Hand-over note after the visit

The customer makes cleaning machines and sells them through dealers to contractors who clean stations, halls and warehouses. These contractors can't staff the night shift. They want a self-driving floor scrubber that wets the floor, scrubs it, picks the dirty water up again and returns to its charger. The plan is 500 machines a year.

What it has to do:
- Clean at least 1,600 m² an hour, and work 3.6 hours of usual scrubbing on one charge.
- Carry 70 L of clean water and take back 50 L of dirty water.
- Leave no wet stripe, in bends as well.
- Drive up and down 6 per cent ramps with full tanks, including the foot of the ramp, and stand still there without power.
- Pass a 900 mm doorway. Length at most 1,300 mm for the parking bays, and height at most 1,350 mm so that staff can see over it.
- Weigh no more than 225 kg dry, for the contractors' tail-lifts.

People walk around it. It must see them and stop, and it must also stop on touch and by an emergency button. The stop functions are to reach performance level d of ISO 13849-1. With a flat battery, one person must be able to free it and push it away.

One worker looks after several machines. Filling, draining and changing the parts that wear on the floor must go without tools. The machines travel by lorry, and the battery must stay put under a shock of 5 g in any direction. Everything near the floor lives in water and detergent.

The customer is a sheet-metal and machining shop that buys in its large plastic parts. Its moulder for hollow parts can't mould in threaded inserts, and can't bring two mould faces closer together than three wall thicknesses.

**Design reasoning**

**What the floor and the ramp ask**

At 1 m/s, a 510 mm brush covers 0.51 × 1.0 × 3,600 = 1,836 m² an hour. That leaves about 65 mm of overlap between lanes at the required 1,600.

The heaviest case is a machine refilled before it is drained: 204 kg dry plus 70 and 50 L, or 324 kg. A 6 per cent ramp then pulls with 324 × 9.81 × 0.06 = 191 N. I allow another 140 N for rolling, brush and squeegee, an estimate still to be tested.

**Where the wheels go**

Two driven wheels on a 550 mm track steer by their difference in speed, and two swivel casters follow at the rear. The alternative is one steered, driven wheel at the nose. It would have to stand ahead of the brush, and with the rest left in place, a 200 mm wheel there makes the machine at least 1,360 mm long. The limit is 1,300.

The brush sits 265 mm ahead of the axle. The squeegee pivots 175 mm behind it and trails its blades another 350 mm. Two smaller discs would shorten the deck, but would need a second gearbox and hub, and a second motor or a belt between them. The length allows one disc.

The centre of mass is estimated at 46 mm behind the axle and 387 mm high. The empty machine therefore tips forward at 9.81 × 46 / 387 = 1.2 m/s², while its brakes can give 400 / 204 = 2.0. So a sprung caster stands on each side of the brush and catches the nose. At the foot of a ramp, with the drive wheels still on the flat, it must rise 352 × 0.06 = 21 mm, and 388 × 0.06 = 23 when the machine backs and the caster swings forward. With 18 mm of stroke the tyres would lose load there, so it has 24. That is enough on new tyres only. Each millimetre worn off the drive tyres lowers the nose at these casters by (336 + 352) / 336 = 2 mm, so 1.4 mm of wear uses up what is left, and in backing 0.3.

**Water in the walls**

A separate 70 L tank on the dirty-water tank's footprint of 424 × 396 mm would be 417 mm high. Between the battery and that tank's shelf there are 400 mm, which turbine, fuses and drivers need. So the clean water goes into the body itself, a U-shaped double wall 62 mm thick, rotomoulded in HDPE.

Its two 6 mm skins would bulge, and the moulder can't pinch them together. Twenty closed HDPE cones are spin-welded between them instead. At 10,000 a year the cones earn an injection mould. Threads come in spin-welded bosses.

The recovery tank is also rotomoulded, with 8 mm walls because it works under vacuum. It stands inside the body on a steel shelf, with the turbine below. The turbine's air pipe runs up through a dry tower moulded from the tank's floor, so no weld round the pipe lies under water.

**Driving and holding**

Each wheel has a 300 W motor at 3,000 rpm, or 0.95 N m. Through 25:1 at 88 per cent this gives 21 N m, or 210 N at the tread. The pair gives 420 N against the 331 needed, at about 1.2 m/s. Spring-applied brakes of 0.8 N m hold 0.8 × 25 / 0.1 = 200 N each, 400 N against 191. A latching lever on each brake frees the machine for pushing.

If two wheels carried all 324 kg, each would bear 1,589 N. The tread's middle lies 19 mm outboard of the outer bearing, so the 20 mm axle sees 1,589 × 19 / 785 = 38 MPa. The outer 6004 bearing takes 1,589 × 47 / 28 = 2.7 kN, about half its static rating of 5.0. In a tight turn, a side force of 0.3 of that load acts 100 mm below the axle and adds 477 × 100 / 785 = 61 MPa and 477 × 100 / 28 = 1.7 kN. The bearing's 4.4 kN in all stay under 5.0. The axle's 99 MPa stay under the 190 at which 303 stainless may yield, but they reverse with every turn of the wheel: fatigue at its shoulder and keyway is to be worked out before release.

**A brush that presses by weight**

Pressing the brush down with an actuator would need force control on every bump. I let the deck's 26 kg do it. Four 220 mm links keep the deck level through 60 mm of lift. When it is down, the actuator's pin runs on in a slot and leaves it free to rise 45 mm. The brush's front edge is 520 mm ahead of the axle, so the foot of a 6 per cent ramp asks for 520 × 0.06 = 31 mm. Lifting takes 255 N of the actuator's 750.

With a friction of 0.3 at a mean radius of 0.2 m, the brush needs 255 × 0.3 × 0.2 = 15 N m. A 500 W motor on a 16:1 gearbox gives 24. The disc hangs on three bayonet pegs. A kick backward with the deck raised drops it, so no tool is needed. The splash skirt is held by a band with a hand latch, since a worm-drive band would ask for a screwdriver.

Deck plate, rim and cheeks are laser-cut stainless steel. The links turn on stainless shoulder screws in acetal bushes, which need no grease.

**Picking the water up in bends**

The blades span 684 mm, 87 mm more than the brush on each side. The squeegee swings 30 degrees each way on its pin, so it follows the brush through a bend. Its bar is a gravity die casting in A356. The front blade lets air in through six notches, and the rear blade wipes.

Each blade hangs on four studs under a strap and wing nuts. The squeegee's end rollers and support wheels turn on axles that stay screwed in, each behind a clip that is pulled off by hand. On plain shoulder screws, a change would take a key and lose the support wheels' height. Two hand knobs hold the bar in slots that open to the rear. A snagged bar should pull out at an estimated 130 to 330 N, below the drives' 420.

**Seeing, touching, stopping**

A lidar hangs head down and scans through a 24 mm gap between nose cover and hood. Two depth cameras look ahead and at the floor, and four ultrasonic sensors cover sides and rear. A contact strip lies behind 15 mm of sponge on the bumper.

A safety relay reads the stop button and the strip. The stop button drops the main contactor and takes the torque from all drives. After a touch, the wheels may turn only backward and slowly, so that the machine can back off.

**Power, cables and hoses**

Usual scrubbing takes 945 W by estimate: brush 400 (15/24 of the 640 W at full rating), turbine 250, wheels 200, pump, valve and brakes 30, logic 65. For 3.6 hours that is 3,402 Wh, or 133 Ah at 25.6 V. A 120 Ah pack would be empty after 3.25 hours, with nothing left for the way back, so the pack has 150 Ah, or 3,840 Wh. The 438 Wh left over drive wheels and logic, 265 W, for another hour and a half. In 348 × 339 × 200 mm and 30 kg this makes 163 Wh a litre and 128 Wh a kilogram, which packs of large LiFePO4 cells reach. A 100 A fuse, an isolator and the contactor follow the pack in 16 mm² cable.

The pack lies low behind the axle. A bolted band, an angle clamp and the lips of its tray hold it. At 5 g the band sees 175 MPa, against a yield of 235. A side lip of the tray, loaded at its tip, sees 1,472 × 23 / 160 = 212 MPa. S235 would leave it only a tenth in hand, so the tray is of S355.

Water runs in 10 mm hose from tank to strainer, pump, valve and brush. A 38 mm hose carries air and dirty water up from the squeegee. The drain hose is parked with its end above the water.

**Making it 500 times a year**

Frame, brackets and panels are laser-cut and bent sheet, mostly powder-coated S235, and the frame is welded up on a 6 mm base plate. These need no tooling and suit the shop. The front shell, top cap and lid are vacuum-formed ABS. Axles, housings, hubs and rims are turned. Motors, gearboxes, actuators, pump, turbine, casters and sensors are bought.

**Building and opening it**

The frame is welded first. Wheel drives, squeegee linkage, lidar and deck follow, then bumper, pump and electrics. Recovery tank and battery go in before the body slides on from behind. Head plate, cameras and covers close the top.

Two thumb screws open the hatch to the isolator and fuses. The battery, drivers, pump and turbine are harder to reach. Top cap, service panel and hoses come off first; then the drained body is freed of eight screws and slid back. That is the price of putting the water in the walls.

**Check against the brief**

- Area: met on straight lanes, 1,836 m²/h at 1 m/s; what overlap and turns take off is to be tested.
- Run time: met by calculation; the draw is to be tested. Scrubbing for 3.6 hours takes 945 × 3.6 = 3,402 of the pack's 3,840 Wh and leaves 438 for the way back to the charger. With brush and turbine at full rating a charge lasts about 2.9 hours. A pack that has aged below 133 Ah no longer gives the 3.6.
- Return to the charger: two contacts on the service panel take the charge; finding the charger and docking are to be tested.
- Clean water: met, 70 L.
- Dirty water: missed. The level switch stops the turbine at 40 L, so the worker may have to drain before the clean tank is empty. Tower, riser, flutes and corners take about 11,000 of the 408 × 380 mm² inside, so the tank must grow at least 10,000,000 / 144,000 = 70 mm taller, which lifts the machine to about 1,285 mm. How body, covers and cables follow it upward is to be worked out.
- No wet stripe: to be tested. By geometry the blades outreach the brush by only about 8 mm in a bend of 1 m radius. Below about 0.43 m a strip on the inside stays wet, so the steering must keep to wider bends while scrubbing.
- Ramp, drive and brakes: met, 420 N against 331 and 400 N against 191. Grip on a wet ramp is to be tested.
- Foot of the ramp: met for stroke on new tyres, as the front casters must rise 21 mm, or 23 in backing, and have 24. Their springs then carry about 325 N of the nose between them, so grip is to be tested there too. Missed once the drive tyres have worn by 1.4 mm, or by 0.3 in backing. The front casters must hang higher to allow for this wear; by how much is to be worked out.
- Doorway: met when driving straight or with the squeegee raised, 810 mm against 900. At full swing one end roller reaches 483 mm from the middle, 33 more than half the doorway, so doors must be taken straight.
- Length: met, 1,160 mm against 1,300, and about 1,190 with the squeegee swung.
- Height: met, about 1,214 mm over the stop button against 1,350, with the lid shut.
- Mass: met, 204 kg dry against 225. The changes named here must fit into the 21 kg left.
- Stopping: the bumper gives about 10 mm, enough only at creeping speed. From faster runs lidar and cameras must stop the machine. To be tested. The relay reads neither: a safety laser scanner rated for level d must replace the lidar, and a second must watch the tail, as the machine backs into its charger. The relay needs an input for each; their room, and their fields for full tanks downhill, are to be worked out.
- Performance level d: missed for stopping on sight, which bypasses the relay. The relay is rated for it; the whole chain is to be assessed.
- Pushing by hand: to be tested with brush and squeegee down, where a flat battery may leave them, and the motors dragging through 25:1.
- Work without tools: met for filling, draining, brush, blades, splash skirt and the squeegee's wheels; missed for the drive wheels and all casters, which are held by screws. Question to the buyer: may these wheels, which need a jack anyway, keep their screws?
- Battery at 5 g: met by calculation, 175 MPa in the band against 235 and 212 in the tray against 355; to be tested.
- Water and detergent: not shown. Links and kingpin are only zinc-plated, carrier and wheel bridge only painted; these coatings are to be tested in detergent. The brakes and the vented brush motor have no protection class, and must be replaced by sealed ones.

One limit remains outside the list. The squeegee's end rollers reach 405 mm from the middle and the brush 255, so a strip of 150 mm along walls stays unscrubbed. Where the wall pushes the squeegee aside, the bumper at 370 mm still leaves 115.

The model that follows doesn't have the taller recovery tank, nor the two safety scanners and their inputs on the relay, nor front casters that allow for worn tyres, nor sealed brakes and a sealed brush motor. These changes must be made before release, and the buyer's answer on the wheels must be in by then.

design.py (build123d, millimetres) builds the pieces and their assembly, and ends with product, the parts list, where each made piece names the folder of its shop programs. Its other words: bodies: what moves as one, the first standing still; joins: how the copies of a body hold; joints: a tree, each at 0 in the pose drawn; stops: copies that meet at the end of a range; loops: pins that close a linkage; couples: gears, screws, belts and cables; rolls: how it runs on the floor; springs: their two ends; cables: drawn only; order: each copy with the way it comes from, and how far; show: about six seconds of the product at work; along: threaded on before the wire is fixed; carries: the load of its use; yearly: how many are made in a year; spec: the ratings, loads, sizes and flows of such a product; drives: what moves each axis; tools: tool points with their payload; unit: two parts of one bought reducer or screw; harnesses: wires and cables with their ends, holds and runs, cut to length. Part 1 of 6:

FILE: design.py
import math
from functools import cache

from build123d import *


def polar(centre, r, angle):
    return centre[0] + r * math.cos(math.radians(angle)), centre[1] + r * math.sin(math.radians(angle))


def facing(way, *points):
    """Places whose z points that way: where screw heads bear, and where units stand."""
    return [Pos(*p) * way for p in points]


def grid(dx, dy, z=0):
    return [Pos(sx * dx / 2, sy * dy / 2, z) for sx in (SIDES if dx else (0,)) for sy in (SIDES if dy else (0,))]


def circle_of(count, d, z=0, start=0):
    return [Pos(*polar((0, 0), d / 2, start + 360 * k / count), z) for k in range(count)]


def each(outer, inner):
    """The inner pattern at every outer place."""
    return [a * b for a in outer for b in inner]


SIDES = (1, -1)
UP, DOWN, FRONT, REAR, LEFT, RIGHT = Rot(0, 0, 0), Rot(180, 0, 0), Rot(90, 0, 0), Rot(-90, 0, 180), Rot(0, 90, 0), Rot(0, -90, 0)
OUT = {1: LEFT, -1: RIGHT}
CLEAR = {3: 3.4, 4: 4.5, 5: 5.5, 6: 6.6, 8: 9}  # ISO 273 medium
SUNK_HEAD_D = 2.24 * 6  # ISO 10642 M6

# ---- Skin. The origin is on the floor under the drive axle; the robot drives toward -y, and +x is its left.
HEIGHT, BASE_Z, SHOULDER_Z = 1210, 175, 1106
FOOT_HALF, SHOULDER_HALF = 330, 296
SEAM_Y, SEAM_GAP = (-170, -100), 2  # where the white shell meets the grey body, at the foot and at the shoulder
NOSE_Y, NOSE_R, CHEEK_R = -480, 640, 165
TAIL_Y, TAIL_R = 490, 135
CONSOLE_OUT, CONSOLE_Z = 60, (880, SHOULDER_Z)  # the tail swells out under the screen
FRONT_DRAFT, REAR_DRAFT = 3, 2
SHELL_T, SHELL_Z, SHELL_CORNER_R = 3, 262, 15
TRIM_GAP, GLUE_LINE = 0.5, 0.12  # between trimmed edges of formed covers: free, and bonded
NOTCH_Z, NOTCH_HALF, NOTCH_FOOT_HALF, NOTCH_R = 335, 85, 133, 15
RECESS_Z, RECESS_HALF, RECESS_DEPTH, RECESS_R, RECESS_BLEND = (490, 830), (136, 110), 37, 1200, 9
WINDOW_Z, WINDOW_L, WINDOW_W = 1030, 98, 24
BAND_TOP, BAND_END_Y = 1143, -300
CAP_T, CAP_LEAN, CAP_R = 3, 18, 16
CAP_FRONT, CAP_CREST, CAP_REAR = (-450, 1176), (370, 1211), (550, 1140)  # y and z along the top
HATCH, HATCH_Y, HATCH_R, HATCH_Z, HATCH_GAP, HATCH_DRAFT = (390, 350), 150, 50, 1166, 3, 8  # the well that the lid lies in
BUMPER_Z, BUMPER_HALF, BUMPER_Y, BUMPER_NOSE_R, BUMPER_CHEEK_R = (75, 195), 370, -560, 800, 170
BUMPER_END_Y = (-100, -270)  # the ends slope from the lower edge to the upper
BUMPER_RUBBER, BUMPER_STRIP, BUMPER_STEEL, NOSE_COVER_T = 15, 4, 3, 3  # the sponge gives 10 at creeping speed; from faster runs the lidar and cameras stop it
HOOD_IN, HOOD_T, HOOD_Z, HOOD_END_Y, SILL_T, POST_TUBE = 50, 2, (222, 345), -180, 3, (12, 2)
LAND = 10  # the flat between two rolled arcs

# ---- Tanks
TANK_T, SUMP_T, BODY_T, BODY_R = 6, 8, 62, 14  # the skins of the clean tank and of the one under vacuum, the body's double wall, its edges
ARCH_Y, ARCH_Z = 72, 236
BODY_GAP = 5  # the moulded body's height strays by so much; two shims, picked to make twice this together, lie under and over the head plate
BODY_TOP = SHOULDER_Z - BODY_GAP
STAY_D, STAY_TIP_D, STAY_WALL, STAY_L = 50, 44, 3, BODY_T - TANK_T  # closed cones tie the body's two skins; they are spun in, since the mould's faces must stand three walls apart and cannot kiss off
STAY_X, STAY_Y, STAY_Z = 70, (30, 205), (335, 475, 635, 825)  # full, the skins bear 4 MPa and creep out by 2; a tip bears 0.2 MPa
PORT, PORT_Z, PORT_R = (230, 294), 708, 40  # the service opening through the tail
SUMP, SUMP_Y, SUMP_Z, SUMP_R = (424, 396, 328), 204, 780, 35  # the recovery tank, nominally 50 L
NECK_D, NECK_Y, NECK_R, MOUTH_D, WELL_HOLE = 296, 178, 12, 190, 244
WELL_GASKET_T, WELL_SQUEEZED = 10, 6.5  # the lid's well is sealed down on the neck, so that what is spilt there runs into the tank
NECK_Z = HATCH_Z - CAP_T - WELL_SQUEEZED
FLUTE_R, FLUTE_DEPTH, FLUTE_PITCH = 30, 7, (250, 130)
STANDPIPE_AT, STANDPIPE_D, STANDPIPE_BORE, STANDPIPE_BEVEL, STANDPIPE_Z, STANDPIPE_L = (-42, 142), 50, 44, (46.4, 4), SUMP_Z - 2, 330
TOWER_D, TOWER_Z = (100, 64), 1090  # the standpipe hangs dry in a tower that is moulded up from the floor, and is welded to its top, above the highest water; its bore at foot and top
TOWER_DRAFT = math.degrees(math.atan2((TOWER_D[0] - TOWER_D[1]) / 2, TOWER_Z - SUMP_T - SUMP_Z))
FLOOR_RIB, FLOOR_RIB_Y = (330, 46, 24), 250
BAFFLE, BAFFLE_Z = (180, 132, 6), 1000  # it stands between inlet and intake, and dips into the last 70 of water
CAGE_OFF, CAGE_D, CAGE_L, DEMISTER_D, HOOD_SOCKET = 84, 60, 85, 74, 14  # the air passes the foam at under 3 m/s
O_RING, O_GROOVE, INLET_FLANGE, INLET_L, O_RING_AT = 3.55, (38.4, 4.8), (80, 3), 36, 28  # ISO 3601; the standpipe slides on this ring as the vacuum lifts the tank's floor
FULL_Z, RISER_Y, RISER_Z, RISER_D = 1070, 236, 1100, 43  # at 40 L the level switch stops the turbine; 10 higher the float shuts the standpipe
SPIGOT_D, SPIGOT_BORE, SPIGOT_Z = 38, 32, 818  # for 38 mm hose
DRAIN_X, DRAIN_Y, DRAIN_Z = -66, 550, SUMP_Z + SUMP_T + SPIGOT_BORE / 2  # the drain's bore is level with the tank's floor
DRAIN_LEGS, DRAIN_LOOP_Z, CLIP_Z, CLIP_OUT = (-200, -280), 560, 1072, 31.5  # its hose hangs clear of sonars and exhaust, and is parked above the water
CUFF_D, CUFF_BORE, TIGHT = 48, 36, 0.08  # rubber is stretched over a spigot; a push-in fitting's oversize
FILLER_AT, FILLER_D, FILLER_HOLE = (-170, 478), 48, 56
STEM_D, PORT_D, SEAL_LIP = 16, 22, 2  # a fitting's stem, and the hole for the rubber seal round it
INSERT_D, INSERT_L, BOSS_D, BOSS_L, PROUD = 10, 14, 18, 19, 1.5  # bosses with blind inserts, of which those of the tail stand proud; they are spun in, since the mould takes no inserts
BOSS_CONE, DRAIN_PORT_D, G_HALF = 4, 25, 20.955  # a boss's 90 degree head is spun down into a countersink, and drawn as melted in; ISO 228 G1/2
WELL_Y = TAIL_Y - BODY_T
SUMP_TOP, SUMP_FRONT, SUMP_REAR = SUMP_Z + SUMP[2], SUMP_Y - SUMP[1] / 2, SUMP_Y + SUMP[1] / 2
COVER_D, COVER_T, COVER_PLUG_T, GASKET_T, GASKET_SQUEEZED = 236, 8, 25, 4, 2.8

# ---- Frame
BASE_T, RAIL_X, PLATE_T = 6, 220, 6
UNDER_Z = BASE_Z - BASE_T
DECK_WINDOW, WHEEL_NOTCH = (270, (-386, -115)), (236, 85)
NOSE_WINDOW, HAND_HOLE = ((122, -446), (150, 88)), ((172, 386), (138, 66))  # middle and size; the strainer's bowl and cock hang through, and a hand reaches the level switch's plug
BULK_Y, BULK_HALF, WALL_T, PANEL_T, FLANGE = -50, 228, 4, 3, 32
POST_Y, POST_HALF, WELD_NUT_H = 362, 95, 5
BATTERY, BATTERY_Y, TRAY_T, BAND_Y = (348, 339, 200), 184, 2, 72
TRAY_H, TRAY_LIP_Y, SIDE_PLAY = 25, (100, 340), 1  # behind the band, a lip at each side keeps the battery from sliding and swinging
PAD, PAD_SQUEEZED, PAD_IN = (20, 30, 10), 8.5, 16  # band and clamp each press on two pads of 50 Shore A, which lie over the battery's walls and close to the bends
CLAMP_W, CLAMP_H, CLAMP_PITCH = 120, 44, 50  # an angle on the rear post holds the battery's rear end down
PAD_TOP = BASE_Z + TRAY_T + BATTERY[2] + PAD_SQUEEZED
HEAD_T, SHIM_T = 2, 3  # the shim is picked from 1 to 6 to set the head plate at the front shell's height over the sills
HEAD_Z = SHOULDER_Z + HEAD_T

# ---- Wheels
TRACK, WHEEL_D, WHEEL_W, RIM_D = 550, 200, 64, 164
TREAD, TREAD_GROOVES = (4, 4), 24  # staggered cross grooves shed the water: wide, deep
AXLE_Z, AXLE_D, WHEEL_RATIO = WHEEL_D / 2, 20, 25
KEY, KEY_IN_SHAFT, KEY_IN_HUB = (6, 6, 20), 3.5, 2.8  # DIN 6885 A
BEARING, BEARING_AT, SEAL = (20, 42, 12), (2, 30), (25, 37, 7)  # 6004; along the axle from the rail's outer face
HOUSING_D, HOUSING_L, HOUSING_FLANGE, HOUSING_PCD = 56, 50, (96, 10), 76
HOUSING_PILOT, REDUCER_SPIGOT, BORE_GROOVE = 5, 4, (44.5, 1.85)  # both stop short, so that the screws grip the rail at any rolled thickness; DIN 472 groove
LEVER_AT, LEVER_L, LEVER_THROW = 172, 125, 25  # the brake's release lever is lifted from the side, behind the wheel guard
HUB_AT, HUB_L, AXLE_IN, KEY_AT = 54, 26, -40, (-26, 67)
AXLE_END, END_THREAD, WASHER_T = HUB_AT + HUB_L - 0.5, (6, 16), 3
RIM_HOLES, RIM_HOLE_D = circle_of(8, 96, HUB_AT + HUB_L), 25
MOTOR_HOLES, BRAKE_HOLES, ENCODER_HOLES = circle_of(4, 89, 92, 45), circle_of(3, 66, 188), circle_of(2, 40, 200)
MOTOR_IN = 40  # the motor lies along the robot, this far inside the rail's outer face
GUARD_X, GUARD_T, GUARD_HALF, GUARD_Z = 313, 3, 130, (58, 212)
TIP_AT, TIP_D, TIP_GAP, TIP_TRAIL, TIP_STUD, TIP_STROKE = (303, -370), 50, 12, 18, (8, 14), 24  # the foot of a 6% ramp lifts it by 21, and by 23 when it is swung forward; worn drive tyres add to both
TIP_H = TIP_GAP + 68
TIP_SEAT_D, TIP_SEAT_Z, TIP_WELL_D, TIP_PILOT = 44, (TIP_H + 4, 155), 34, 4
TIP_GUIDE_Z = (TIP_SEAT_Z[0] + TIP_PILOT + TIP_STROKE + 2, 160)  # at the end of the stroke the end screw stays 2.7 under the nose cover
TIP_SPRING_D, TIP_WIRE, TIP_COILS, TIP_FREE = 41, 3.2, 10.5, 148  # 1.6 N/mm: 125 N on its stop, 163 at the end of the stroke
CASTER_AT, CASTER_D, CASTER_H, CASTER_TRAIL, CASTER_HOLES, STOOL_T = (205, 300), 100, 128, 36, (80, 60), 4

# ---- Scrub deck
BRUSH_Y, BRUSH_D, BRISTLE_H, BLOCK_T, BRUSH_RATIO = -265, 510, 35, 20, 16
DECK_D, DECK_Z, DECK_T, DECK_RIM, SKIRT = 522, 77, 5, (3, 36), (3, 2, 38)  # rim: wall, foot; skirt: wall, foot, top
SKIRT_RING, SKIRT_PLAY, SKIRT_FLOAT, SKIRT_PIN_Z = (1, 22, 72), 1, 20, 62  # the skirt hangs on a ring that rides up the rim as the bristles bend and wear; only their own 10 N rest on the floor
SKIRT_PIN_D, SKIRT_RING_D = 8.5, DECK_D + 2 * SKIRT_PLAY
SKIRT_D = SKIRT_RING_D + 2 * SKIRT_RING[0] - 1.2  # the band squeezes it on the ring by a fifth
LINK_L, LINK_W, LINK_X, LINK_Y, LINK_Z, DECK_LIFT = 220, 24, 106, -85, (215, 315), 60
BUSH_D, BUSH_FLANGE, PIVOT_D, PIVOT_L, PIVOT_THREAD = 14, (22, 1.5), 10, 8, 13
DECK_ANGLE = math.degrees(math.asin(DECK_LIFT / 2 / LINK_L))
CHEEK_Y = LINK_Y - LINK_L * math.cos(math.radians(DECK_ANGLE))
RAM_Y, RAM_Z, RAM_L, RAM_STROKE, EYE_W, LUG_T, PIN_D = -165, 150, 320, 100, 22, 5, 8
OVERRUN, FLOAT = RAM_STROKE - DECK_LIFT, 45  # after touch-down the pin runs on down its slot: the deck's 26 kg rest on the brush, follow its wear and rise 31 at the foot of a 6% ramp
GEAR_OFFSET, GEARBOX_H, GEARBOX_PCD, BRUSH_MOTOR_HOLES = 52, 60, 100, circle_of(4, 112, 10, 45)
GUTTER_R, DRIVER_D, DRIVER_T, DRIVER_PCD, PILOT_D, PILOT_L = 80, 112, 7, 90, 60, 30
DRIVE_PEG_D, PEG_HEAD_D, PEG_THREAD, BAYONET, PEG_PLAY, CATCH_T = 12, 20, (6, 11), 35, 1.8, 3  # running locks the bayonet; a kick backward, with the deck raised, drops the brush
CUSHION, ROCK_PLAY, BRUSH_ROCK = (76, 4), 5, 3.5  # the brush rocks on a rubber ring, and so lies flat on a ramp

# ---- Squeegee
BAR_HALF, BAR_FRONT, BAR_REAR = 342, (503, 1228), (547, 680)  # each blade seat: y in the middle, radius; the blades close on each other at their ends
WEB_HALF, WING_FRONT_R = 330, 910
BAR_Z, SEAT_Z, WING_Z, BAR_WALL, BAR_STOCK, BAR_DRAFT = 28, 66, (88, 96), 6, 1.5, 2
BLADE_T, STRAP, STRAP_Z, STUD_PITCH, STUDS, NOTCH_PITCH = 3, (2, 28), 48, {-1: 166, 1: 184}, 4, 100  # each blade hangs on four studs that stay in the bar, under a strap and wing nuts
CHANNEL_HALF, STUD_RIB, WING_OUT, SUCTION_D, STUB_IN, STRAP_THREAD, STUD_L = 214, (76, 96), 12, 27, 10, (5, 10), 25
GATE_Y = BAR_REAR[0] + WING_OUT - 1  # the flat where the gate is milled off
ROLLER_AT, ROLLER_D, ROLLER_W, ROLLER_Z = (375, 432), 60, 20, WING_Z[1] - PIVOT_THREAD
ROLLER_CLIP = (8, 1.2)  # the groove's root in the axle, and the clip's thickness
STUB_H, DIP_TUBE, DIP_Z = 22, (26.9, 1), 16  # the dip tube sucks where the rear blade gathers the water
CUFF_BEND, CUFF_R, HOSE_BOW = 60, 25, (572, 215)  # the hose leaves to the rear, and so clears the tail at full swing
BAR_Y, KNOB_AT = (BAR_FRONT[0] + BAR_REAR[0]) / 2, (85, 520)
SWING_Y, SWING, SQUEEGEE_LIFT = 175, 30, 50
YOKE, YOKE_Z, YOKE_LINK_Y, YOKE_LINK_Z, KINGPIN_D = (50, 153, 76), 52, 205, (65, 109), 20
YOKE_NOSE, STOP_ARM = 105, 90  # the stops meet the yoke's nose: 1.7 kN when the drives stall against the bar's end
SQUEEGEE_ANGLE = math.degrees(math.asin(SQUEEGEE_LIFT / 2 / LINK_L))
EAR_Y = YOKE_LINK_Y + LINK_L * math.cos(math.radians(SQUEEGEE_ANGLE))
CARRIER_T, CARRIER_HALF, BRIDGE_HALF, BRIDGE_W, TRAIL_Y, TRAIL_D = 5, 102, 148, 30, 575, 50
BOSS_Z, HEEL_HALF = WING_Z[1] + CARRIER_T, 55  # the bosses end level with the wheel bridge: the carrier's two heels lie on it, and hold the bar's pitch
KNOB_SLEEVE, KNOB_STUD, KNOB_THREAD = (12, 1.5), 40, (8, 20)  # a knob seats on its sleeve, and only its spring's 165 N clamp the carrier: the bar pulls off at 130 to 330 N
KNOB_SPRING_D, KNOB_WIRE, KNOB_COILS, KNOB_FREE, KNOB_SPRING_L = 18, 2.5, 2.5, 20.5, 16
BLADE_FLEX, TRAIL_SET = 3, 8  # the bar sinks so far on its blades before the support wheels bear; their slots set it
HOIST_Y, HOIST_Z, ADJUSTER_L = 396, 225, 20
PEG_X, PEG_Y, PEG_GROOVE, PEG_STUD = (16, 140), 212, 20.5, 7.5
STOP_POST, BUFFER, KINGPIN_FLANGE = (25, 72), (35, 30), 10
SPRING_D, SPRING_WIRE, SPRING_COILS, SPRING_FREE, SPRING_L = 16, 2, 32, 92, PEG_X[1] - PEG_X[0] - 10

# ---- Electrics and fittings
LIDAR_Y, LIDAR_TOP, LIDAR_W = -426, 280, 60  # its window faces the gap between nose cover and hood
LED_IN, LED_SIZE, LED_END_Y = 22, (8, 16), -250
CAMERA, MAST_W, VALVE_FOOT_Y = (90, 25, 25), 70, 23
EAR_T, EAR_W = 4, 14
BOARD, BOARD_Z, BOARD_HOLES, BOARD_STAND = (220, 110, 1.6), 740, (210, 100), 10
SERVICE, SERVICE_T = (316, PORT[1] + 50), 2
FUSE_WINDOW, FUSE_WINDOW_Z, FUSE_HATCH = (176, 124), 678, (216, 140)  # behind it the isolator and all fuses face out of the rear post; their studs are on its far side
SERVICE_Y = TAIL_Y + PROUD + SERVICE_T
SCREEN, SCREEN_CUT, SCREEN_DOWN = (216, 136), (194, 112), 92
HANDLE_Z, HANDLE_Y, HANDLE_L, HANDLE_D, HANDLE_T, HANDLE_X, SLEEVE_D = 1008, 581, 380, 25, 2, 125, 13
TUNNEL_D, TUNNEL_L, HANDLE_THREAD, BACKING = (22, 35), 104, (8, 18), (296, 80, 3)  # each post is drawn into a moulded taper through both skins, against a steel backing
HINGE_X, HINGE_HOLES, NUT_PLATE_T, PULL_D = 110, (24, 44), 5, 25
PANEL_HOLE, SONAR_D = 22.3, 18.5  # IEC 60947-5-1 panel hole; hole for an M18 barrel
HOSE_D, EXHAUST_DOWN, HORN_TURN, BOBBIN = 44, 56, 45, (20, 15, 7)  # the turbine hangs on three rubber mounts: across, high, stud
SILENCER_AT, SILENCER_D, SILENCER_Z, SILENCER_SPIGOT, TAIL_PIPE = (-142.5, 382), 76, (430, 660), 25, (-129, 150)  # it blows down under the base plate: x and z of the mouth
WASHER, SLOT_WASHER, KNOB_WASHER = (12, 6.4, 1.6), (16, 8.4, 1.6), (24, 13, 2.5)  # ISO 7089 M6, M8 and M12
CLINCH = (6.4, 8.7)  # self-clinching nut M5: shank, body
KNOB_LIFT = KNOB_WASHER[2] + KNOB_SPRING_L

# ---- Where things stand, and where their screws go
AXLES = [Pos(s * RAIL_X, 0, AXLE_Z) * OUT[s] for s in SIDES]
HOUSING_HOLES = circle_of(4, HOUSING_PCD, HOUSING_FLANGE[1], 45)
GUARDS = [Rot(0, 0, turn) * Pos(GUARD_X, 0) for turn in (0, 180)]
GUARD_SCREWS = each([Pos(-24, 0, UNDER_Z - GUARD_T) * DOWN], grid(0, 2 * GUARD_HALF - 46))
CASTERS = [Pos(s * CASTER_AT[0], CASTER_AT[1]) for s in SIDES]
CASTER_SCREWS = each(grid(*CASTER_HOLES, CASTER_H - 3), [DOWN])
DECK = Pos(0, BRUSH_Y)
GEARBOX_SCREWS = each(circle_of(4, GEARBOX_PCD, DECK_Z - DECK_T, 45), [DOWN])
NOZZLE, NOZZLE_D = Pos(*polar((0, 0), GUTTER_R, 55), DECK_Z), 12
SKIRT_PINS = each([Rot(0, 0, turn) for turn in (0, 120, 240)], [Pos(0, -DECK_D / 2, SKIRT_PIN_Z) * FRONT])
TIPS = [Pos(s * TIP_AT[0], TIP_AT[1]) for s in SIDES]
DRIVER_Z = BRISTLE_H + BLOCK_T
FLANGE_Z = DRIVER_Z + CUSHION[1]
DRIVE_PEGS, PEG_SCREWS = (circle_of(3, DRIVER_PCD, z, 60) for z in (FLANGE_Z, FLANGE_Z + DRIVER_T))
TOWER_PIVOTS = [Pos(s * LINK_X, LINK_Y, z) * OUT[s] for s in SIDES for z in LINK_Z]
CHEEK_PIVOTS = [Pos(0, CHEEK_Y - LINK_Y, -DECK_LIFT / 2) * p for p in TOWER_PIVOTS]
YOKE_PIVOTS = [Pos(s * YOKE[0] / 2, YOKE_LINK_Y, z) * OUT[s] for z in YOKE_LINK_Z for s in SIDES][:3]
EAR_PIVOTS = [Pos(0, EAR_Y - YOKE_LINK_Y, -SQUEEGEE_LIFT / 2) * p for p in YOKE_PIVOTS]
PIVOTS = [p for pair in zip(TOWER_PIVOTS + YOKE_PIVOTS, CHEEK_PIVOTS + EAR_PIVOTS) for p in pair]
LINKS = [Plane(a.position, b.position - a.position, Plane(a).z_dir).location for a, b in zip(PIVOTS[::2], PIVOTS[1::2])]
RAMS = [Pos(0, RAM_Y, RAM_Z), Pos(0, HOIST_Y, HOIST_Z)]
RODS = [RAMS[0] * Pos(0, 0, OVERRUN), RAMS[1]]
CLEVIS_HALF = EYE_W / 2 + LUG_T
CLEVIS_PINS = [ram * Pos(CLEVIS_HALF, 0, z) * LEFT for ram, z in ((RODS[0], 0), (RAMS[0], RAM_L), (RAMS[1], RAM_L))]
KINGPIN = Pos(0, SWING_Y)
KINGPIN_SCREWS = each(circle_of(4, 46, UNDER_Z - KINGPIN_FLANGE, 45), [DOWN])
YOKE_PEGS = facing(UP, *[(s * PEG_X[0], PEG_Y, YOKE_Z + YOKE[2]) for s in SIDES])
FRAME_PEGS = facing(DOWN, *[(s * PEG_X[1], PEG_Y, UNDER_Z) for s in SIDES])
BUFFERS = [KINGPIN * Rot(0, 0, s * SWING) * Pos(s * (YOKE[0] + BUFFER[0]) / 2, -STOP_ARM, UNDER_Z) * DOWN for s in SIDES]
KNOBS = facing(UP, *[(s * KNOB_AT[0], KNOB_AT[1], BOSS_Z + CARRIER_T) for s in SIDES])
ROLLERS = facing(DOWN, *[(s * ROLLER_AT[0], ROLLER_AT[1], ROLLER_Z) for s in SIDES])
BRIDGE_SCREWS = facing(UP, *[(s * 113, y, WING_Z[1] + CARRIER_T) for s in SIDES for y in (509, 525)])
TRAIL_SLOTS = [Pos(s * BRIDGE_HALF, TRAIL_Y, TRAIL_D / 2 + BLADE_FLEX) * OUT[s] for s in SIDES]
TRAIL_WHEELS = each(TRAIL_SLOTS, [Pos(0, 0, SLOT_WASHER[2])])
ROLLER_CLIPS = each(ROLLERS, [Pos(0, 0, ROLLER_W + 0.1) * Rot(0, 0, 90)]) + each(TRAIL_WHEELS, [Pos(0, 0, ROLLER_W + 0.1) * Rot(0, 0, -90)])  # all pull off to the rear
ROPE_END = Pos(0, HOIST_Y, BOSS_Z + CARRIER_T + 1)
BAND_SCREWS = facing(UP, *[(s * (BATTERY[0] / 2 + 18), BAND_Y, BASE_Z + PANEL_T) for s in SIDES])
CLAMP_SCREWS = each([Pos(0, POST_Y - PANEL_T, PAD_TOP + CLAMP_H / 2) * FRONT], grid(CLAMP_PITCH, 0))
BAND_PADS = each([Pos(0, BAND_Y, PAD_TOP - PAD[2])], grid(BATTERY[0] - 2 * PAD_IN, 0))
CLAMP_PADS = each([Pos(0, BATTERY_Y + BATTERY[1] / 2 - PAD_IN, PAD_TOP - PAD[2]) * Rot(0, 0, 90)], grid(0, CLAMP_W - PAD[1]))
PUMP, PUMP_HOLES = Pos(212, 254, BASE_Z), grid(44, 150, 4)
VALVE, VALVE_HOLES = Pos(56, BULK_Y, 400) * FRONT, each([Pos(0, VALVE_FOOT_Y)], grid(48, 0, EAR_T))
OUTLET, CLEAN_LEVEL, SUMP_LEVEL = facing(FRONT, (78, WELL_Y, 205), (-162, WELL_Y, 225), (-60, SUMP_FRONT, FULL_Z))
TURBINE, TURBINE_HOLES = Pos(*STANDPIPE_AT, SUMP_Z - PANEL_T) * Rot(0, 0, HORN_TURN) * DOWN, circle_of(3, 172, 2 * WELD_NUT_H + BOBBIN[1], 90)
BOBBINS = each([TURBINE], each(TURBINE_HOLES, [Pos(0, 0, -WELD_NUT_H - BOBBIN[1])]))
EXHAUST = TURBINE * Pos(0, -78, EXHAUST_DOWN) * FRONT
SILENCER_CLIPS = [Pos(-POST_HALF, SILENCER_AT[1], z) * RIGHT * Rot(0, 0, 90) for z in (SILENCER_Z[0] + 80, SILENCER_Z[1] - 40)]
SUMP_INSERTS = each([Pos(0, SUMP_Y, SUMP_Z) * DOWN], grid(340, 240))
SPIGOT, DRAIN = facing(REAR, (0, SUMP_REAR, SPIGOT_Z), (DRAIN_X, SUMP_REAR, DRAIN_Z))
LIDAR, LIDAR_HOLES = Pos(0, LIDAR_Y, LIDAR_TOP), grid(44, 24, PANEL_T)
LIDAR_FEET = each([Pos(0, LIDAR_Y - 50, BASE_Z + PANEL_T)], grid(40, 0))
MAST_SCREWS = each([Pos(0, -392, HEAD_Z)], grid(44, 0))
HEAD_SCREWS = facing(UP, *[(x, BULK_Y - 18, HEAD_Z) for x in (-150, 0, 150)])
CAP_POSTS = facing(UP, *[(s * 150, y, HEAD_Z) for y in (-4, 296) for s in SIDES])
BULK_REAR = BULK_Y + WALL_T
CONTROL, COMPUTER, IMU, SAFETY_RELAY = facing(FRONT, (0, BULK_Y - BOARD_STAND, BOARD_Z), (0, BULK_Y, 985), (150, BULK_Y, 850), (164, BULK_Y, 765))
BOARD_POSTS = grid(*BOARD_HOLES) + grid(0, BOARD_HOLES[1])
WHEEL_DRIVER, TOOL_DRIVER = facing(REAR, (0, BULK_REAR, 370), (103, BULK_REAR, 530))
FUSE_BLOCK, LOGIC_FUSE, MAIN_FUSE, ISOLATOR, CONTACTOR = facing(FRONT, *[(x, POST_Y, z) for x, z in ((0, 722), (-36, 667), (-36, 627), (50, 635), (36, 480))])
DRIVER, COMPUTER_SIZE, IMU_SIZE, FUSE_BLOCK_SIZE, CONTACTOR_SIZE, FUSE_SIZE, RELAY_SIZE = (150, 90, 36), (200, 126, 56), (40, 36, 20), (140, 70, 36), (66, 56, 40), (70, 30, 20), (60, 76, 30)
FUSES = [(FUSE_BLOCK, FUSE_BLOCK_SIZE), (LOGIC_FUSE, FUSE_SIZE), (MAIN_FUSE, FUSE_SIZE)]
FUSE_LID_IN, FUSE_LID_H = 5, 22


def ear_holes(size):
    return grid(size[0] + EAR_W, size[1] - 24 if size[1] > 80 else 0, EAR_T)


FRONT_SCREWS = [p * h for p, size in ((COMPUTER, COMPUTER_SIZE), (IMU, IMU_SIZE), (SAFETY_RELAY, RELAY_SIZE)) for h in ear_holes(size)] + each([VALVE], VALVE_HOLES)
REAR_SCREWS = each([WHEEL_DRIVER, TOOL_DRIVER], ear_holes(DRIVER))
POST_SCREWS = [p * h for p, size in (*FUSES, (CONTACTOR, CONTACTOR_SIZE)) for h in ear_holes(size)]
SERVICE_SCREWS = each([Pos(0, SERVICE_Y, PORT_Z) * REAR], grid(SERVICE[0] - 26, PORT[1] - 20))
HATCH_SCREWS = each([Pos(0, SERVICE_Y + SERVICE_T, FUSE_WINDOW_Z) * REAR], grid(FUSE_HATCH[0] - 18, 0))
CHARGE_SOCKET, DOCK = facing(REAR, (47, SERVICE_Y, 587), (68, SERVICE_Y, 798))
DOCK_HOLES, DOCK_POLES = grid(0, 62, 14), grid(0, 28)
CONTACTS = each([DOCK], DOCK_POLES)
TOP_SLOPE = math.degrees(math.atan2(CAP_CREST[1] - CAP_FRONT[1], CAP_CREST[0] - CAP_FRONT[0]))
CONSOLE_SLOPE = math.degrees(math.atan2(CAP_REAR[1] - CAP_CREST[1], CAP_REAR[0] - CAP_CREST[0]))
TOP = Pos(0, *CAP_CREST) * Rot(TOP_SLOPE, 0, 0)
CONSOLE = Pos(0, *CAP_CREST) * Rot(CONSOLE_SLOPE, 0, 0)
STOP_BUTTON, KEY_SWITCH, RESET_BUTTON, SCREEN_AT = (CONSOLE * Pos(x, y) for x, y in ((160, 58), (150, 118), (200, 92), (0, SCREEN_DOWN)))
CONSOLE_SWITCHES = [STOP_BUTTON, KEY_SWITCH, RESET_BUTTON]
SCREEN_HOLES = each(grid(SCREEN[0] - 10, 90, -CAP_T), [DOWN])
HINGE_Y = HATCH_Y - HATCH[1] / 2 - 3
HINGES = [TOP * Pos(s * HINGE_X, HINGE_Y - CAP_CREST[0]) for s in SIDES]
HINGE_SCREWS = [hinge * Pos(x, y * HINGE_HOLES[1] / 2, 4) for y in (-1, 1) for hinge in HINGES for x in (HINGE_HOLES[0] / 2, -HINGE_HOLES[0] / 2)]


# ======== Shared features
def between(x=(-1000, 1000), y=(-1000, 1000), z=(-100, 1400)):
    """A block by its limits."""
    return Solid.make_box(x[1] - x[0], y[1] - y[0], z[1] - z[0], Plane((x[0], y[0], z[0])))


def bores(places, d, depth, above=0):
    """What a drill takes out at each place, down from its face."""
    return [p * Solid.make_cylinder(d / 2, depth + above, Plane.XY.offset(-depth)) for p in places]


def rod(d, z0, z1, x=0, y=0):
    return Solid.make_cylinder(d / 2, z1 - z0, Plane((x, y, z0)))


def boss_seats(places, d):
    """The countersunk holes in a tank's skin that bosses are spun into."""
    return [p * turned((0, 1), (d + 2 * BOSS_CONE + 2, 1), (d, -BOSS_CONE), (d, -12), (0, -12)) for p in places]


def half_section(*corners):
    """A turned piece's section from its corners, each a diameter and a height."""
    return Face(Wire.make_polygon([(d / 2, 0, z) for d, z in corners]))


def outline(runs, z=0):
    """A closed outline from its +x half: lines by two points, arcs by three. The ends are joined across the middle."""
    flip = lambda run: [(-x, y) for x, y in run[::-1]]
    whole = [flip(runs[0])[:1] + runs[0], *runs[1:-1], runs[-1] + flip(runs[-1])[-1:], *(flip(run) for run in runs[-2:0:-1])]
    return Wire([(Edge.make_line if len(run) == 2 else Edge.make_three_point_arc)(*((x, y, z) for x, y in run)) for run in whole])


def bent(t, *corners):
    """The section of sheet t thick, bent along these corners of its middle line. The inside radius is t."""
    points = [Vector(*c) for c in corners]
    ways = [(b - a).normalized() for a, b in zip(points, points[1:])]
    edges, ends = [], []
    for side in (t / 2, -t / 2):
        across = [Vector(-w.Y, w.X) for w in ways]
        first = last = points[0] + across[0] * side
        for corner, a, b in zip(points[1:], across, across[1:]):
            r = math.copysign(1.5 * t, a.cross(b).Z)
            centre = corner + (a + b) * (r / (1 + a.dot(b)))
            arc = [centre + n.normalized() * (side - r) for n in (a, a + b, b)]
            edges += [Edge.make_line(last, arc[0]), Edge.make_three_point_arc(*arc)]
            last = arc[2]
        ends.append((first, points[-1] + across[-1] * side))
        edges.append(Edge.make_line(last, ends[-1][1]))
    return Face(Wire(edges + [Edge.make_line(a, b) for a, b in zip(*ends)]))


def creases(part):
    """The edges at which two faces meet at an angle."""
    sides = {}
    for face in part.faces():
        for edge in face.edges():
            sides.setdefault(edge, []).append(face.normal_at(edge @ 0.5))
    return [edge for edge, normals in sides.items() if len(normals) == 2 and normals[0].get_angle(normals[1]) > 10]


# ======== Skin
def rise(z):
    return (z - BASE_Z) / (SHOULDER_Z - BASE_Z)


def lean(z):
    """How far the skin stands in from its foot at height z."""
    return (FOOT_HALF - SHOULDER_HALF) * rise(z) ** 2


def seam(z):
    return SEAM_Y[0] + (SEAM_Y[1] - SEAM_Y[0]) * rise(z)


def tail(z):
    t = min(max((z - CONSOLE_Z[0]) / (CONSOLE_Z[1] - CONSOLE_Z[0]), 0), 1)
    return TAIL_Y + CONSOLE_OUT * t * t * (3 - 2 * t)


def flank(y, inset, draft):
    """Half the skin's width at y. It is widest at the seam, and narrows from there by the draft."""
    return FOOT_HALF + (y - sum(SEAM_Y) / 2) * math.tan(math.radians(draft)) - inset / math.cos(math.radians(draft))


def bow(half, nose_y, nose_r, cheek_r, draft=0):
    """Centres of the nose and cheek arcs of a bowed front, and the angle from the nose at which they meet."""
    a, reach = math.radians(draft), nose_r - cheek_r
    turn = math.degrees(math.asin((half * math.cos(a) + (nose_y + nose_r - sum(SEAM_Y) / 2) * math.sin(a) - cheek_r) / reach)) - draft
    return (0, nose_y + nose_r), polar((0, nose_y + nose_r), reach, turn - 90), turn


NOSE_AT, CHEEK_AT, NOSE_TURN = bow(FOOT_HALF, NOSE_Y, NOSE_R, CHEEK_R, FRONT_DRAFT)


def front_runs(inset, end_y):
    """Nose, cheek and flank, from the middle of the nose back to end_y."""
    cheek = [polar(CHEEK_AT, CHEEK_R - inset, a) for a in (NOSE_TURN - 90, -45, -FRONT_DRAFT)]
    return [[(0, NOSE_Y + inset), cheek[0]], cheek, [cheek[2], (flank(end_y, inset, FRONT_DRAFT), end_y)]]


def rear_runs(inset, start_y, back, r):
    """Flank and corner, from start_y back to the flat of the tail."""
    centre = (flank(back - r, inset + r, -REAR_DRAFT), back - r)
    corner = [polar(centre, r, a) for a in (REAR_DRAFT, 45, 90)]
    return [[(flank(start_y, inset, -REAR_DRAFT), start_y), corner[0]], corner, corner[2:]]


def rolled_runs(half, nose_y, nose_r, cheek_r, inset, end_y):
    """A rolled front: nose, a short land, cheek and a straight flank."""
    reach, skew = math.hypot(nose_r - cheek_r, LAND), math.degrees(math.atan2(LAND, nose_r - cheek_r))
    turn = math.degrees(math.asin((half - cheek_r) / reach)) - skew
    nose = polar((0, nose_y + nose_r), nose_r - inset, turn - 90)
    cheek = [polar(polar((0, nose_y + nose_r), reach, turn + skew - 90), cheek_r - inset, a) for a in (turn - 90, -45, 0)]
    return [[(0, nose_y + inset), nose], [nose, cheek[0]], cheek, [cheek[2], (half - inset, end_y)]]


def bumper_plan(inset, end_y=BUMPER_END_Y[0]):
    return closed(rolled_runs(BUMPER_HALF, BUMPER_Y, BUMPER_NOSE_R, BUMPER_CHEEK_R, inset, end_y))


def hood_plan(inset, end_y=HOOD_END_Y):
    return closed(rolled_runs(FOOT_HALF, NOSE_Y, NOSE_R, CHEEK_R, HOOD_IN + inset, end_y))


def closed(runs, z=0):
    """A front's runs, shut by a line across their ends."""
    return Face(outline([*runs, runs[-1][-1:]], z))


def front_skin(wall, past):
    return Solid.make_loft([closed(front_runs(lean(z) + wall, SEAM_Y[1] + 10 + past), z).outer_wire() for z in (SHELL_Z - past, (SHELL_Z + SHOULDER_Z) / 2, SHOULDER_Z + past)])


RECESS_H = RECESS_Z[1] - RECESS_Z[0]
RECESS_LEAN = math.degrees(math.atan2(lean(RECESS_Z[1]) - lean(RECESS_Z[0]), RECESS_H))
RECESS_AT = Pos(0, NOSE_Y + lean(RECESS_Z[0]) + RECESS_DEPTH, RECESS_Z[0]) * Rot(90 - RECESS_LEAN, 0, 0)
SEAM_LEAN = math.degrees(math.atan2(SEAM_Y[1] - SEAM_Y[0], SHOULDER_Z - BASE_Z))
LEVEL_WINDOW, NOTCH_AT = facing(FRONT, (0, NOSE_Y + lean(WINDOW_Z), WINDOW_Z), (0, NOSE_Y, SHELL_Z))
FLOOR_WINDOW = RECESS_AT * Pos(0, RECESS_H + RECESS_DEPTH / 2, RECESS_DEPTH / 2) * Rot(45, 0, 0)


def recess(grow):
    """The scoop that clears the floor camera's view: a hollow back, and walls at 45 degrees."""
    with BuildPart() as scoop:
        for out in (-10, 60):
            with BuildSketch(Plane.XY.offset(out)) as edge:
                Polygon((-RECESS_HALF[0], 0), (RECESS_HALF[0], 0), (RECESS_HALF[1], RECESS_H), (-RECESS_HALF[1], RECESS_H), align=None)
                offset(amount=out + grow * math.sqrt(2), kind=Kind.INTERSECTION)
                fillet(edge.vertices(), 22 + out + grow * math.sqrt(2))
        loft(ruled=True)
        with Locations((0, RECESS_H / 2, RECESS_R)):
            Cylinder(RECESS_R + grow, 2 * RECESS_H, rotation=(90, 0, 0), mode=Mode.INTERSECT)
    return RECESS_AT * scoop.part


def shell_form(wall=0, past=0):
    """The front shell as a solid: its outside, or the inside of a wall."""
    with BuildPart() as form:
        add(front_skin(wall, past))
        add(recess(wall), mode=Mode.SUBTRACT)
        face = next(f for f in form.faces() if f.inner_wires())
        fillet(face.inner_wires()[0].edges(), RECESS_BLEND - wall)
    return form.part


def notch_outline(below=15):
    high = NOTCH_Z - SHELL_Z
    foot = NOTCH_FOOT_HALF + below * (NOTCH_FOOT_HALF - NOTCH_HALF) / high
    with BuildSketch() as notch:
        Polygon((-foot, -below), (foot, -below), (NOTCH_HALF, high), (-NOTCH_HALF, high), align=None)
        fillet(notch.vertices().group_by(Axis.Y)[-1], NOTCH_R)
    return NOTCH_AT * notch.face()


def shell_trim():
    """The shell's outline from the side, with round corners at both ends of the seam."""
    top = SHOULDER_Z - TRIM_GAP
    with BuildSketch(Plane.YZ) as side:
        Polygon((BUMPER_Y, SHELL_Z), *[(seam(z) - SEAM_GAP, z) for z in (SHELL_Z, top)], (BUMPER_Y, top), align=None)
        fillet(side.vertices().sort_by(Axis.X)[2:], SHELL_CORNER_R)
    return side.sketch.face()


def make_front_shell():
    with BuildPart() as shell:
        add(shell_form())
        add(shell_form(SHELL_T, 15), mode=Mode.SUBTRACT)
        extrude(shell_trim(), amount=2 * FOOT_HALF, both=True, mode=Mode.INTERSECT)
        extrude(notch_outline(), amount=30, both=True, mode=Mode.SUBTRACT)
        with BuildSketch(Plane(LEVEL_WINDOW), Plane(FLOOR_WINDOW)):
            SlotOverall(WINDOW_L, WINDOW_W)
        extrude(amount=8, both=True, mode=Mode.SUBTRACT)
    return shell.part


def body_section(z, wall):
    """The double wall in plan: a U that is open to the front."""
    inner = rear_runs(lean(z) + BODY_T - wall, seam(z) + wall, TAIL_Y - BODY_T + wall, TAIL_R - BODY_T + wall)
    outer = rear_runs(lean(z) + wall, seam(z) + wall, tail(z) - wall * math.hypot(1, tail(z + 0.5) - tail(z - 0.5)), TAIL_R - wall)
    r, y = BODY_R + 4 - wall, seam(z) + BODY_R + 4
    near = [polar((flank(y, lean(z) + BODY_T - wall - r, -REAR_DRAFT), y), r, a) for a in (180 + REAR_DRAFT, 225, 270)]
    far = [polar((flank(y, lean(z) + wall + r, -REAR_DRAFT), y), r, a) for a in (270, 315, REAR_DRAFT)]
    return outline([inner[2], inner[1][::-1], [inner[1][0], near[0]], near, [near[2], far[0]], far, [far[2], outer[1][0]], *outer[1:]], z)


def tunnel(wall=0):
    """The tapered pin that moulds a handle post's way through the tank."""
    d = lambda z: TUNNEL_D[0] + (TUNNEL_D[1] - TUNNEL_D[0]) * z / TUNNEL_L + 2 * wall
    return turned((0, -1), *[(d(z), z) for z in (-1, 2 * TUNNEL_L)], (0, 2 * TUNNEL_L))


@cache
def body_form(wall=0):
    """The grey body as a solid: its outside, or the water inside a wall."""
    low, high, count = BASE_Z + wall, BODY_TOP - wall, 28
    with BuildPart() as form:
        add(Solid.make_loft([body_section(low + (high - low) * k / count, wall) for k in range(count + 1)]))
        with BuildSketch(Plane.YZ):  # the wheel arch
            with BuildLine():
                r, top = (ARCH_Z - BASE_Z) / 2, ARCH_Z + wall
                crown = CenterArc((ARCH_Y - r, ARCH_Z - r), r + wall, 0, 90)
                heel = CenterArc((ARCH_Y + r, BASE_Z + r), r - wall, 180, 90)
                Polyline(crown @ 1, (NOSE_Y, top), (NOSE_Y, 0), (ARCH_Y + r, 0), heel @ 1)
            make_face()
        extrude(amount=2 * FOOT_HALF, both=True, mode=Mode.SUBTRACT)
        with BuildSketch(Plane.XZ.offset(-TAIL_Y)):  # the service opening
            with Locations((0, PORT_Z)):
                RectangleRounded(PORT[0] + 2 * wall, PORT[1] + 2 * wall, PORT_R + wall)
        extrude(amount=2 * BODY_T, both=True, mode=Mode.SUBTRACT)
        add([place * tunnel(wall) for place in HANDLE_POSTS], mode=Mode.SUBTRACT)
        fillet(creases(form.part), BODY_R - wall)
    return form.part


def cap_plan(z, wall=0):
    inset = (z - SHOULDER_Z) * math.tan(math.radians(CAP_LEAN)) + wall / math.cos(math.radians(CAP_LEAN))
    front = front_runs(lean(SHOULDER_Z) + inset, 0)
    rear = rear_runs(lean(SHOULDER_Z) + inset, 0, tail(SHOULDER_Z) - inset, TAIL_R - inset)
    crown_r, mean = 1000, (REAR_DRAFT - FRONT_DRAFT) / 2  # a long arc joins the two drafts
    centre = polar((SHOULDER_HALF, sum(SEAM_Y) / 2), -crown_r / math.cos(math.radians(FRONT_DRAFT + mean)) - lean(SHOULDER_Z) * (1 / math.cos(math.radians(FRONT_DRAFT + mean)) - 1), mean)
    crown = [polar(centre, crown_r - inset, a) for a in (-FRONT_DRAFT, mean, REAR_DRAFT)]
    return outline([*front[:2], [front[1][2], crown[0]], crown, [crown[2], rear[1][0]], *rear[1:]], z)


def hatch_form(grow, floor):
    """The lid's well, widening upward."""
    with BuildPart() as well:
        with BuildSketch(Plane.XY.offset(floor)):
            with Locations((0, HATCH_Y)):
                RectangleRounded(HATCH[0] + 2 * grow, HATCH[1] + 2 * grow, HATCH_R + grow)
        extrude(amount=70, taper=-HATCH_DRAFT)
    return well.part

@cache
def cap_form(wall=0, past=0):
    """The top cap as a solid: its outside, or the inside of a wall."""
    with BuildPart() as form:
        add(Solid.make_loft([cap_plan(z, wall) for z in (SHOULDER_Z - past, HEIGHT + 10)], ruled=True))
        for face in (TOP, CONSOLE):
            split(bisect_by=Plane(face).offset(-wall), keep=Keep.BOTTOM)
        fillet(form.edges().filter_by(Axis.X).sort_by(Axis.Z)[-1], 60 - wall)
        fillet([e for e in creases(form.part) if e.center().Z > SHOULDER_Z + 1], CAP_R - wall)
        add(hatch_form(wall * math.tan(math.radians(45 - HATCH_DRAFT / 2)), HATCH_Z - wall), mode=Mode.SUBTRACT)
        fillet(next(f for f in form.faces() if f.inner_wires()).inner_wires()[0].edges(), 7 - wall)
        fillet(form.faces().filter_by(Plane.XY).sort_by(Axis.Z)[-1].edges(), HATCH_GAP + wall)
    return form.part


BODY_FEET = facing(DOWN, *[(s * flank(y, BODY_T / 2, -REAR_DRAFT), y, BASE_Z) for y in (150, 300) for s in SIDES])
BODY_HEADS = facing(UP, *[(s * flank(y, lean(BODY_TOP) + BODY_T / 2, -REAR_DRAFT), y, BODY_TOP) for y in (-40, 330) for s in SIDES])
SERVICE_INSERTS = each(SERVICE_SCREWS, [Pos(0, 0, -SERVICE_T)])
HANDLE_AT = Pos(0, HANDLE_Y, HANDLE_Z)
HANDLE_POSTS = facing(REAR, *[(s * HANDLE_X, WELL_Y, HANDLE_Z) for s in SIDES])
BACKING_SCREWS = facing(FRONT, *[(s * HANDLE_X, WELL_Y - BACKING[2], HANDLE_Z) for s in SIDES])
CLIP_CORNER = Pos(-flank(tail(CLIP_Z) - TAIL_R, lean(CLIP_Z) + TAIL_R, -REAR_DRAFT), tail(CLIP_Z) - TAIL_R, CLIP_Z)
HOSE_CLIP = CLIP_CORNER * Rot(0, 0, math.degrees(math.acos((DRAIN_Y - CLIP_CORNER.position.Y) / (TAIL_R + PROUD + CLIP_OUT)))) * Pos(0, TAIL_R + PROUD) * REAR
DRAIN_END = Pos((HOSE_CLIP * Pos(0, 30, CLIP_OUT)).position)
BODY_INSERTS = BODY_FEET + BODY_HEADS + SERVICE_INSERTS + [HOSE_CLIP]
STAYS = [Plane((s * flank(y, lean(z) + TANK_T, -REAR_DRAFT), y, z), z_dir=(-s, -math.tan(math.radians(REAR_DRAFT)), lean(z - 0.5) - lean(z + 0.5))).location for s in SIDES for z in STAY_Z for y in STAY_Y]
STAYS += facing(FRONT, *[(s * STAY_X, TAIL_Y - TANK_T, z) for z in STAY_Z[:2] for s in SIDES])
DRAIN_COCK = Pos(-flank(TAIL_Y - TAIL_R, BODY_T / 2, -REAR_DRAFT), TAIL_Y - TAIL_R, BASE_Z) * Rot(0, 180, 0)  # in the clean tank's floor, behind the right flank's last screw
FILLER = Pos(*FILLER_AT, BODY_TOP)
FILLER_SEAL_T = 2
FILLER_SEAL = CONSOLE * Pos(FILLER_AT[0], (FILLER_AT[1] - CAP_CREST[0] + FILLER_SEAL_T / 2 * math.sin(math.radians(CONSOLE_SLOPE))) / math.cos(math.radians(CONSOLE_SLOPE)))
BLOCK, BLOCK_EDGE, BLOCK_HOLE = (36, 56, 10), 21, 7  # bonded inside the shell to take its screws
BLOCK_BEVEL = lean(SHOULDER_Z) - lean(SHOULDER_Z - BLOCK[2])
SHELL_BLOCKS = [Pos(s * flank(y, lean(z) + SHELL_T + GLUE_LINE / 2, FRONT_DRAFT), y, z) * Rot(0, 0, 90 - s * (90 + FRONT_DRAFT)) * Pos(-BLOCK_EDGE, 0) for y, z in ((-212, SHELL_Z + SILL_T), (-200, SHOULDER_Z - BLOCK[2])) for s in SIDES]
HOOD_POSTS = facing(UP, *[(s * 185, -362, BASE_Z) for s in SIDES], *[(b.position.X, b.position.Y, BASE_Z) for b in SHELL_BLOCKS[:2]])
SHELL_SCREWS = each(SHELL_BLOCKS[2:], [Pos(0, 0, BLOCK[2] + HEAD_T)])
SONARS = [Pos(s * (FOOT_HALF - HOOD_IN), -255, 242) * OUT[s] for s in SIDES] + facing(REAR, (-88, SERVICE_Y, 592), (88, SERVICE_Y, 592))
BUMPER_IN = BUMPER_RUBBER + BUMPER_STRIP + BUMPER_STEEL
LUG = (20, 20, 30)
BUMPER_LUGS = [Pos(s * (BUMPER_HALF - BUMPER_IN - LUG[0] / 2), -305, BASE_Z) * Rot(0, 0, 90) for s in SIDES] + [Pos(0, BUMPER_Y + BUMPER_NOSE_R) * Rot(0, 0, s * 10) * Pos(0, BUMPER_IN + LUG[0] / 2 + 0.15 - BUMPER_NOSE_R, BASE_Z) for s in SIDES]
BUMPER_SCREWS = each(BUMPER_LUGS, [Pos(0, 0, LUG[1] + NOSE_COVER_T)])
CAMERAS = [LEVEL_WINDOW * Pos(0, 0, -8 - CAMERA[2]), FLOOR_WINDOW * Pos(0, 0, -5 - CAMERA[2])]
CAMERA_SCREWS = each(CAMERAS, each(grid(45, 0, -PANEL_T), [DOWN]))
BRACE_X, BRACE_FLANGE, BRACE_NOSE_Z, BRACE_FOOT_Z = 14, 28, (998, 1086), (820, 864)  # with the head plate, the brace holds the mast in a triangle
BRACE_SCREWS = facing(FRONT, *[(-2, CAMERAS[0].position.Y, z) for z in (BRACE_NOSE_Z[0] + 9, BRACE_NOSE_Z[1] - 9)], *[(BRACE_X + 18, BULK_Y - PANEL_T, z) for z in (BRACE_FOOT_Z[0] + 11, BRACE_FOOT_Z[1] - 11)])


def make_camera_window():
    with BuildPart() as pane:
        with BuildSketch():
            SlotOverall(WINDOW_L - 0.2, WINDOW_W - 0.2)
        extrude(amount=-SHELL_T)
    return pane.part


def make_shell_block():
    with BuildPart() as block:
        with BuildSketch():
            with Locations((BLOCK_EDGE - BLOCK[0] / 2, 0)):
                RectangleRounded(BLOCK[0], BLOCK[1], 2)
            Circle(BLOCK_HOLE / 2, mode=Mode.SUBTRACT)
        extrude(amount=BLOCK[2])
    return block.part


def make_head_block():
    """Its edge is bevelled to the shell's lean at the shoulder, so that all of it bonds."""
    back = BLOCK_EDGE - BLOCK[0]
    with BuildPart() as block:
        with BuildSketch(Plane.XZ):
            Polygon((back, 0), (BLOCK_EDGE, 0), (BLOCK_EDGE - BLOCK_BEVEL, BLOCK[2]), (back, BLOCK[2]), align=None)
        extrude(amount=BLOCK[1] / 2, both=True)
        add(rod(BLOCK_HOLE, 0, BLOCK[2]), mode=Mode.SUBTRACT)
    return block.part


def make_body():
    """The grey body is the 70 L clean water tank."""
    with BuildPart() as body:
        add(body_form())
        holes = boss_seats(BODY_INSERTS, BOSS_D) + boss_seats([DRAIN_COCK], DRAIN_PORT_D) + bores([OUTLET, CLEAN_LEVEL], PORT_D, 10, 1) + bores([FILLER], FILLER_D, 10, 1)
        add(holes + boss_seats(lifted(STAYS, STAY_L), STAY_D), mode=Mode.SUBTRACT)
        add(body_form(TANK_T), mode=Mode.SUBTRACT)
    return body.part


def make_tank_stay():
    """One stroke of the spin welder fuses its tip to the outer skin and its head into the inner. The tip is closed, so that only the head's weld, which lies in view, has to be tight. Drawn as melted in."""
    neck, head, top, t = STAY_L - BOSS_CONE, STAY_D + 2 * BOSS_CONE, STAY_L + 2, STAY_WALL
    with BuildPart() as stay:
        revolve(half_section((0, 0), (STAY_TIP_D, 0), (STAY_D - 1, neck - 0.5), (head, STAY_L), (head, top), (head - 4, top), (STAY_D - 1 - 2 * t, neck + 0.5), (STAY_TIP_D - 2 * t, t), (0, t)), Axis.Z)
        fillet(stay.edges().filter_by(GeomType.CIRCLE).sort_by(SortBy.RADIUS)[0], t / 2)
        with BuildSketch(Plane.XY.offset(t)), PolarLocations(0, 2, angular_range=180):  # the welder drives it by this cross
            Rectangle(STAY_TIP_D - t, 2)
        extrude(amount=8, taper=1)
    return stay.part
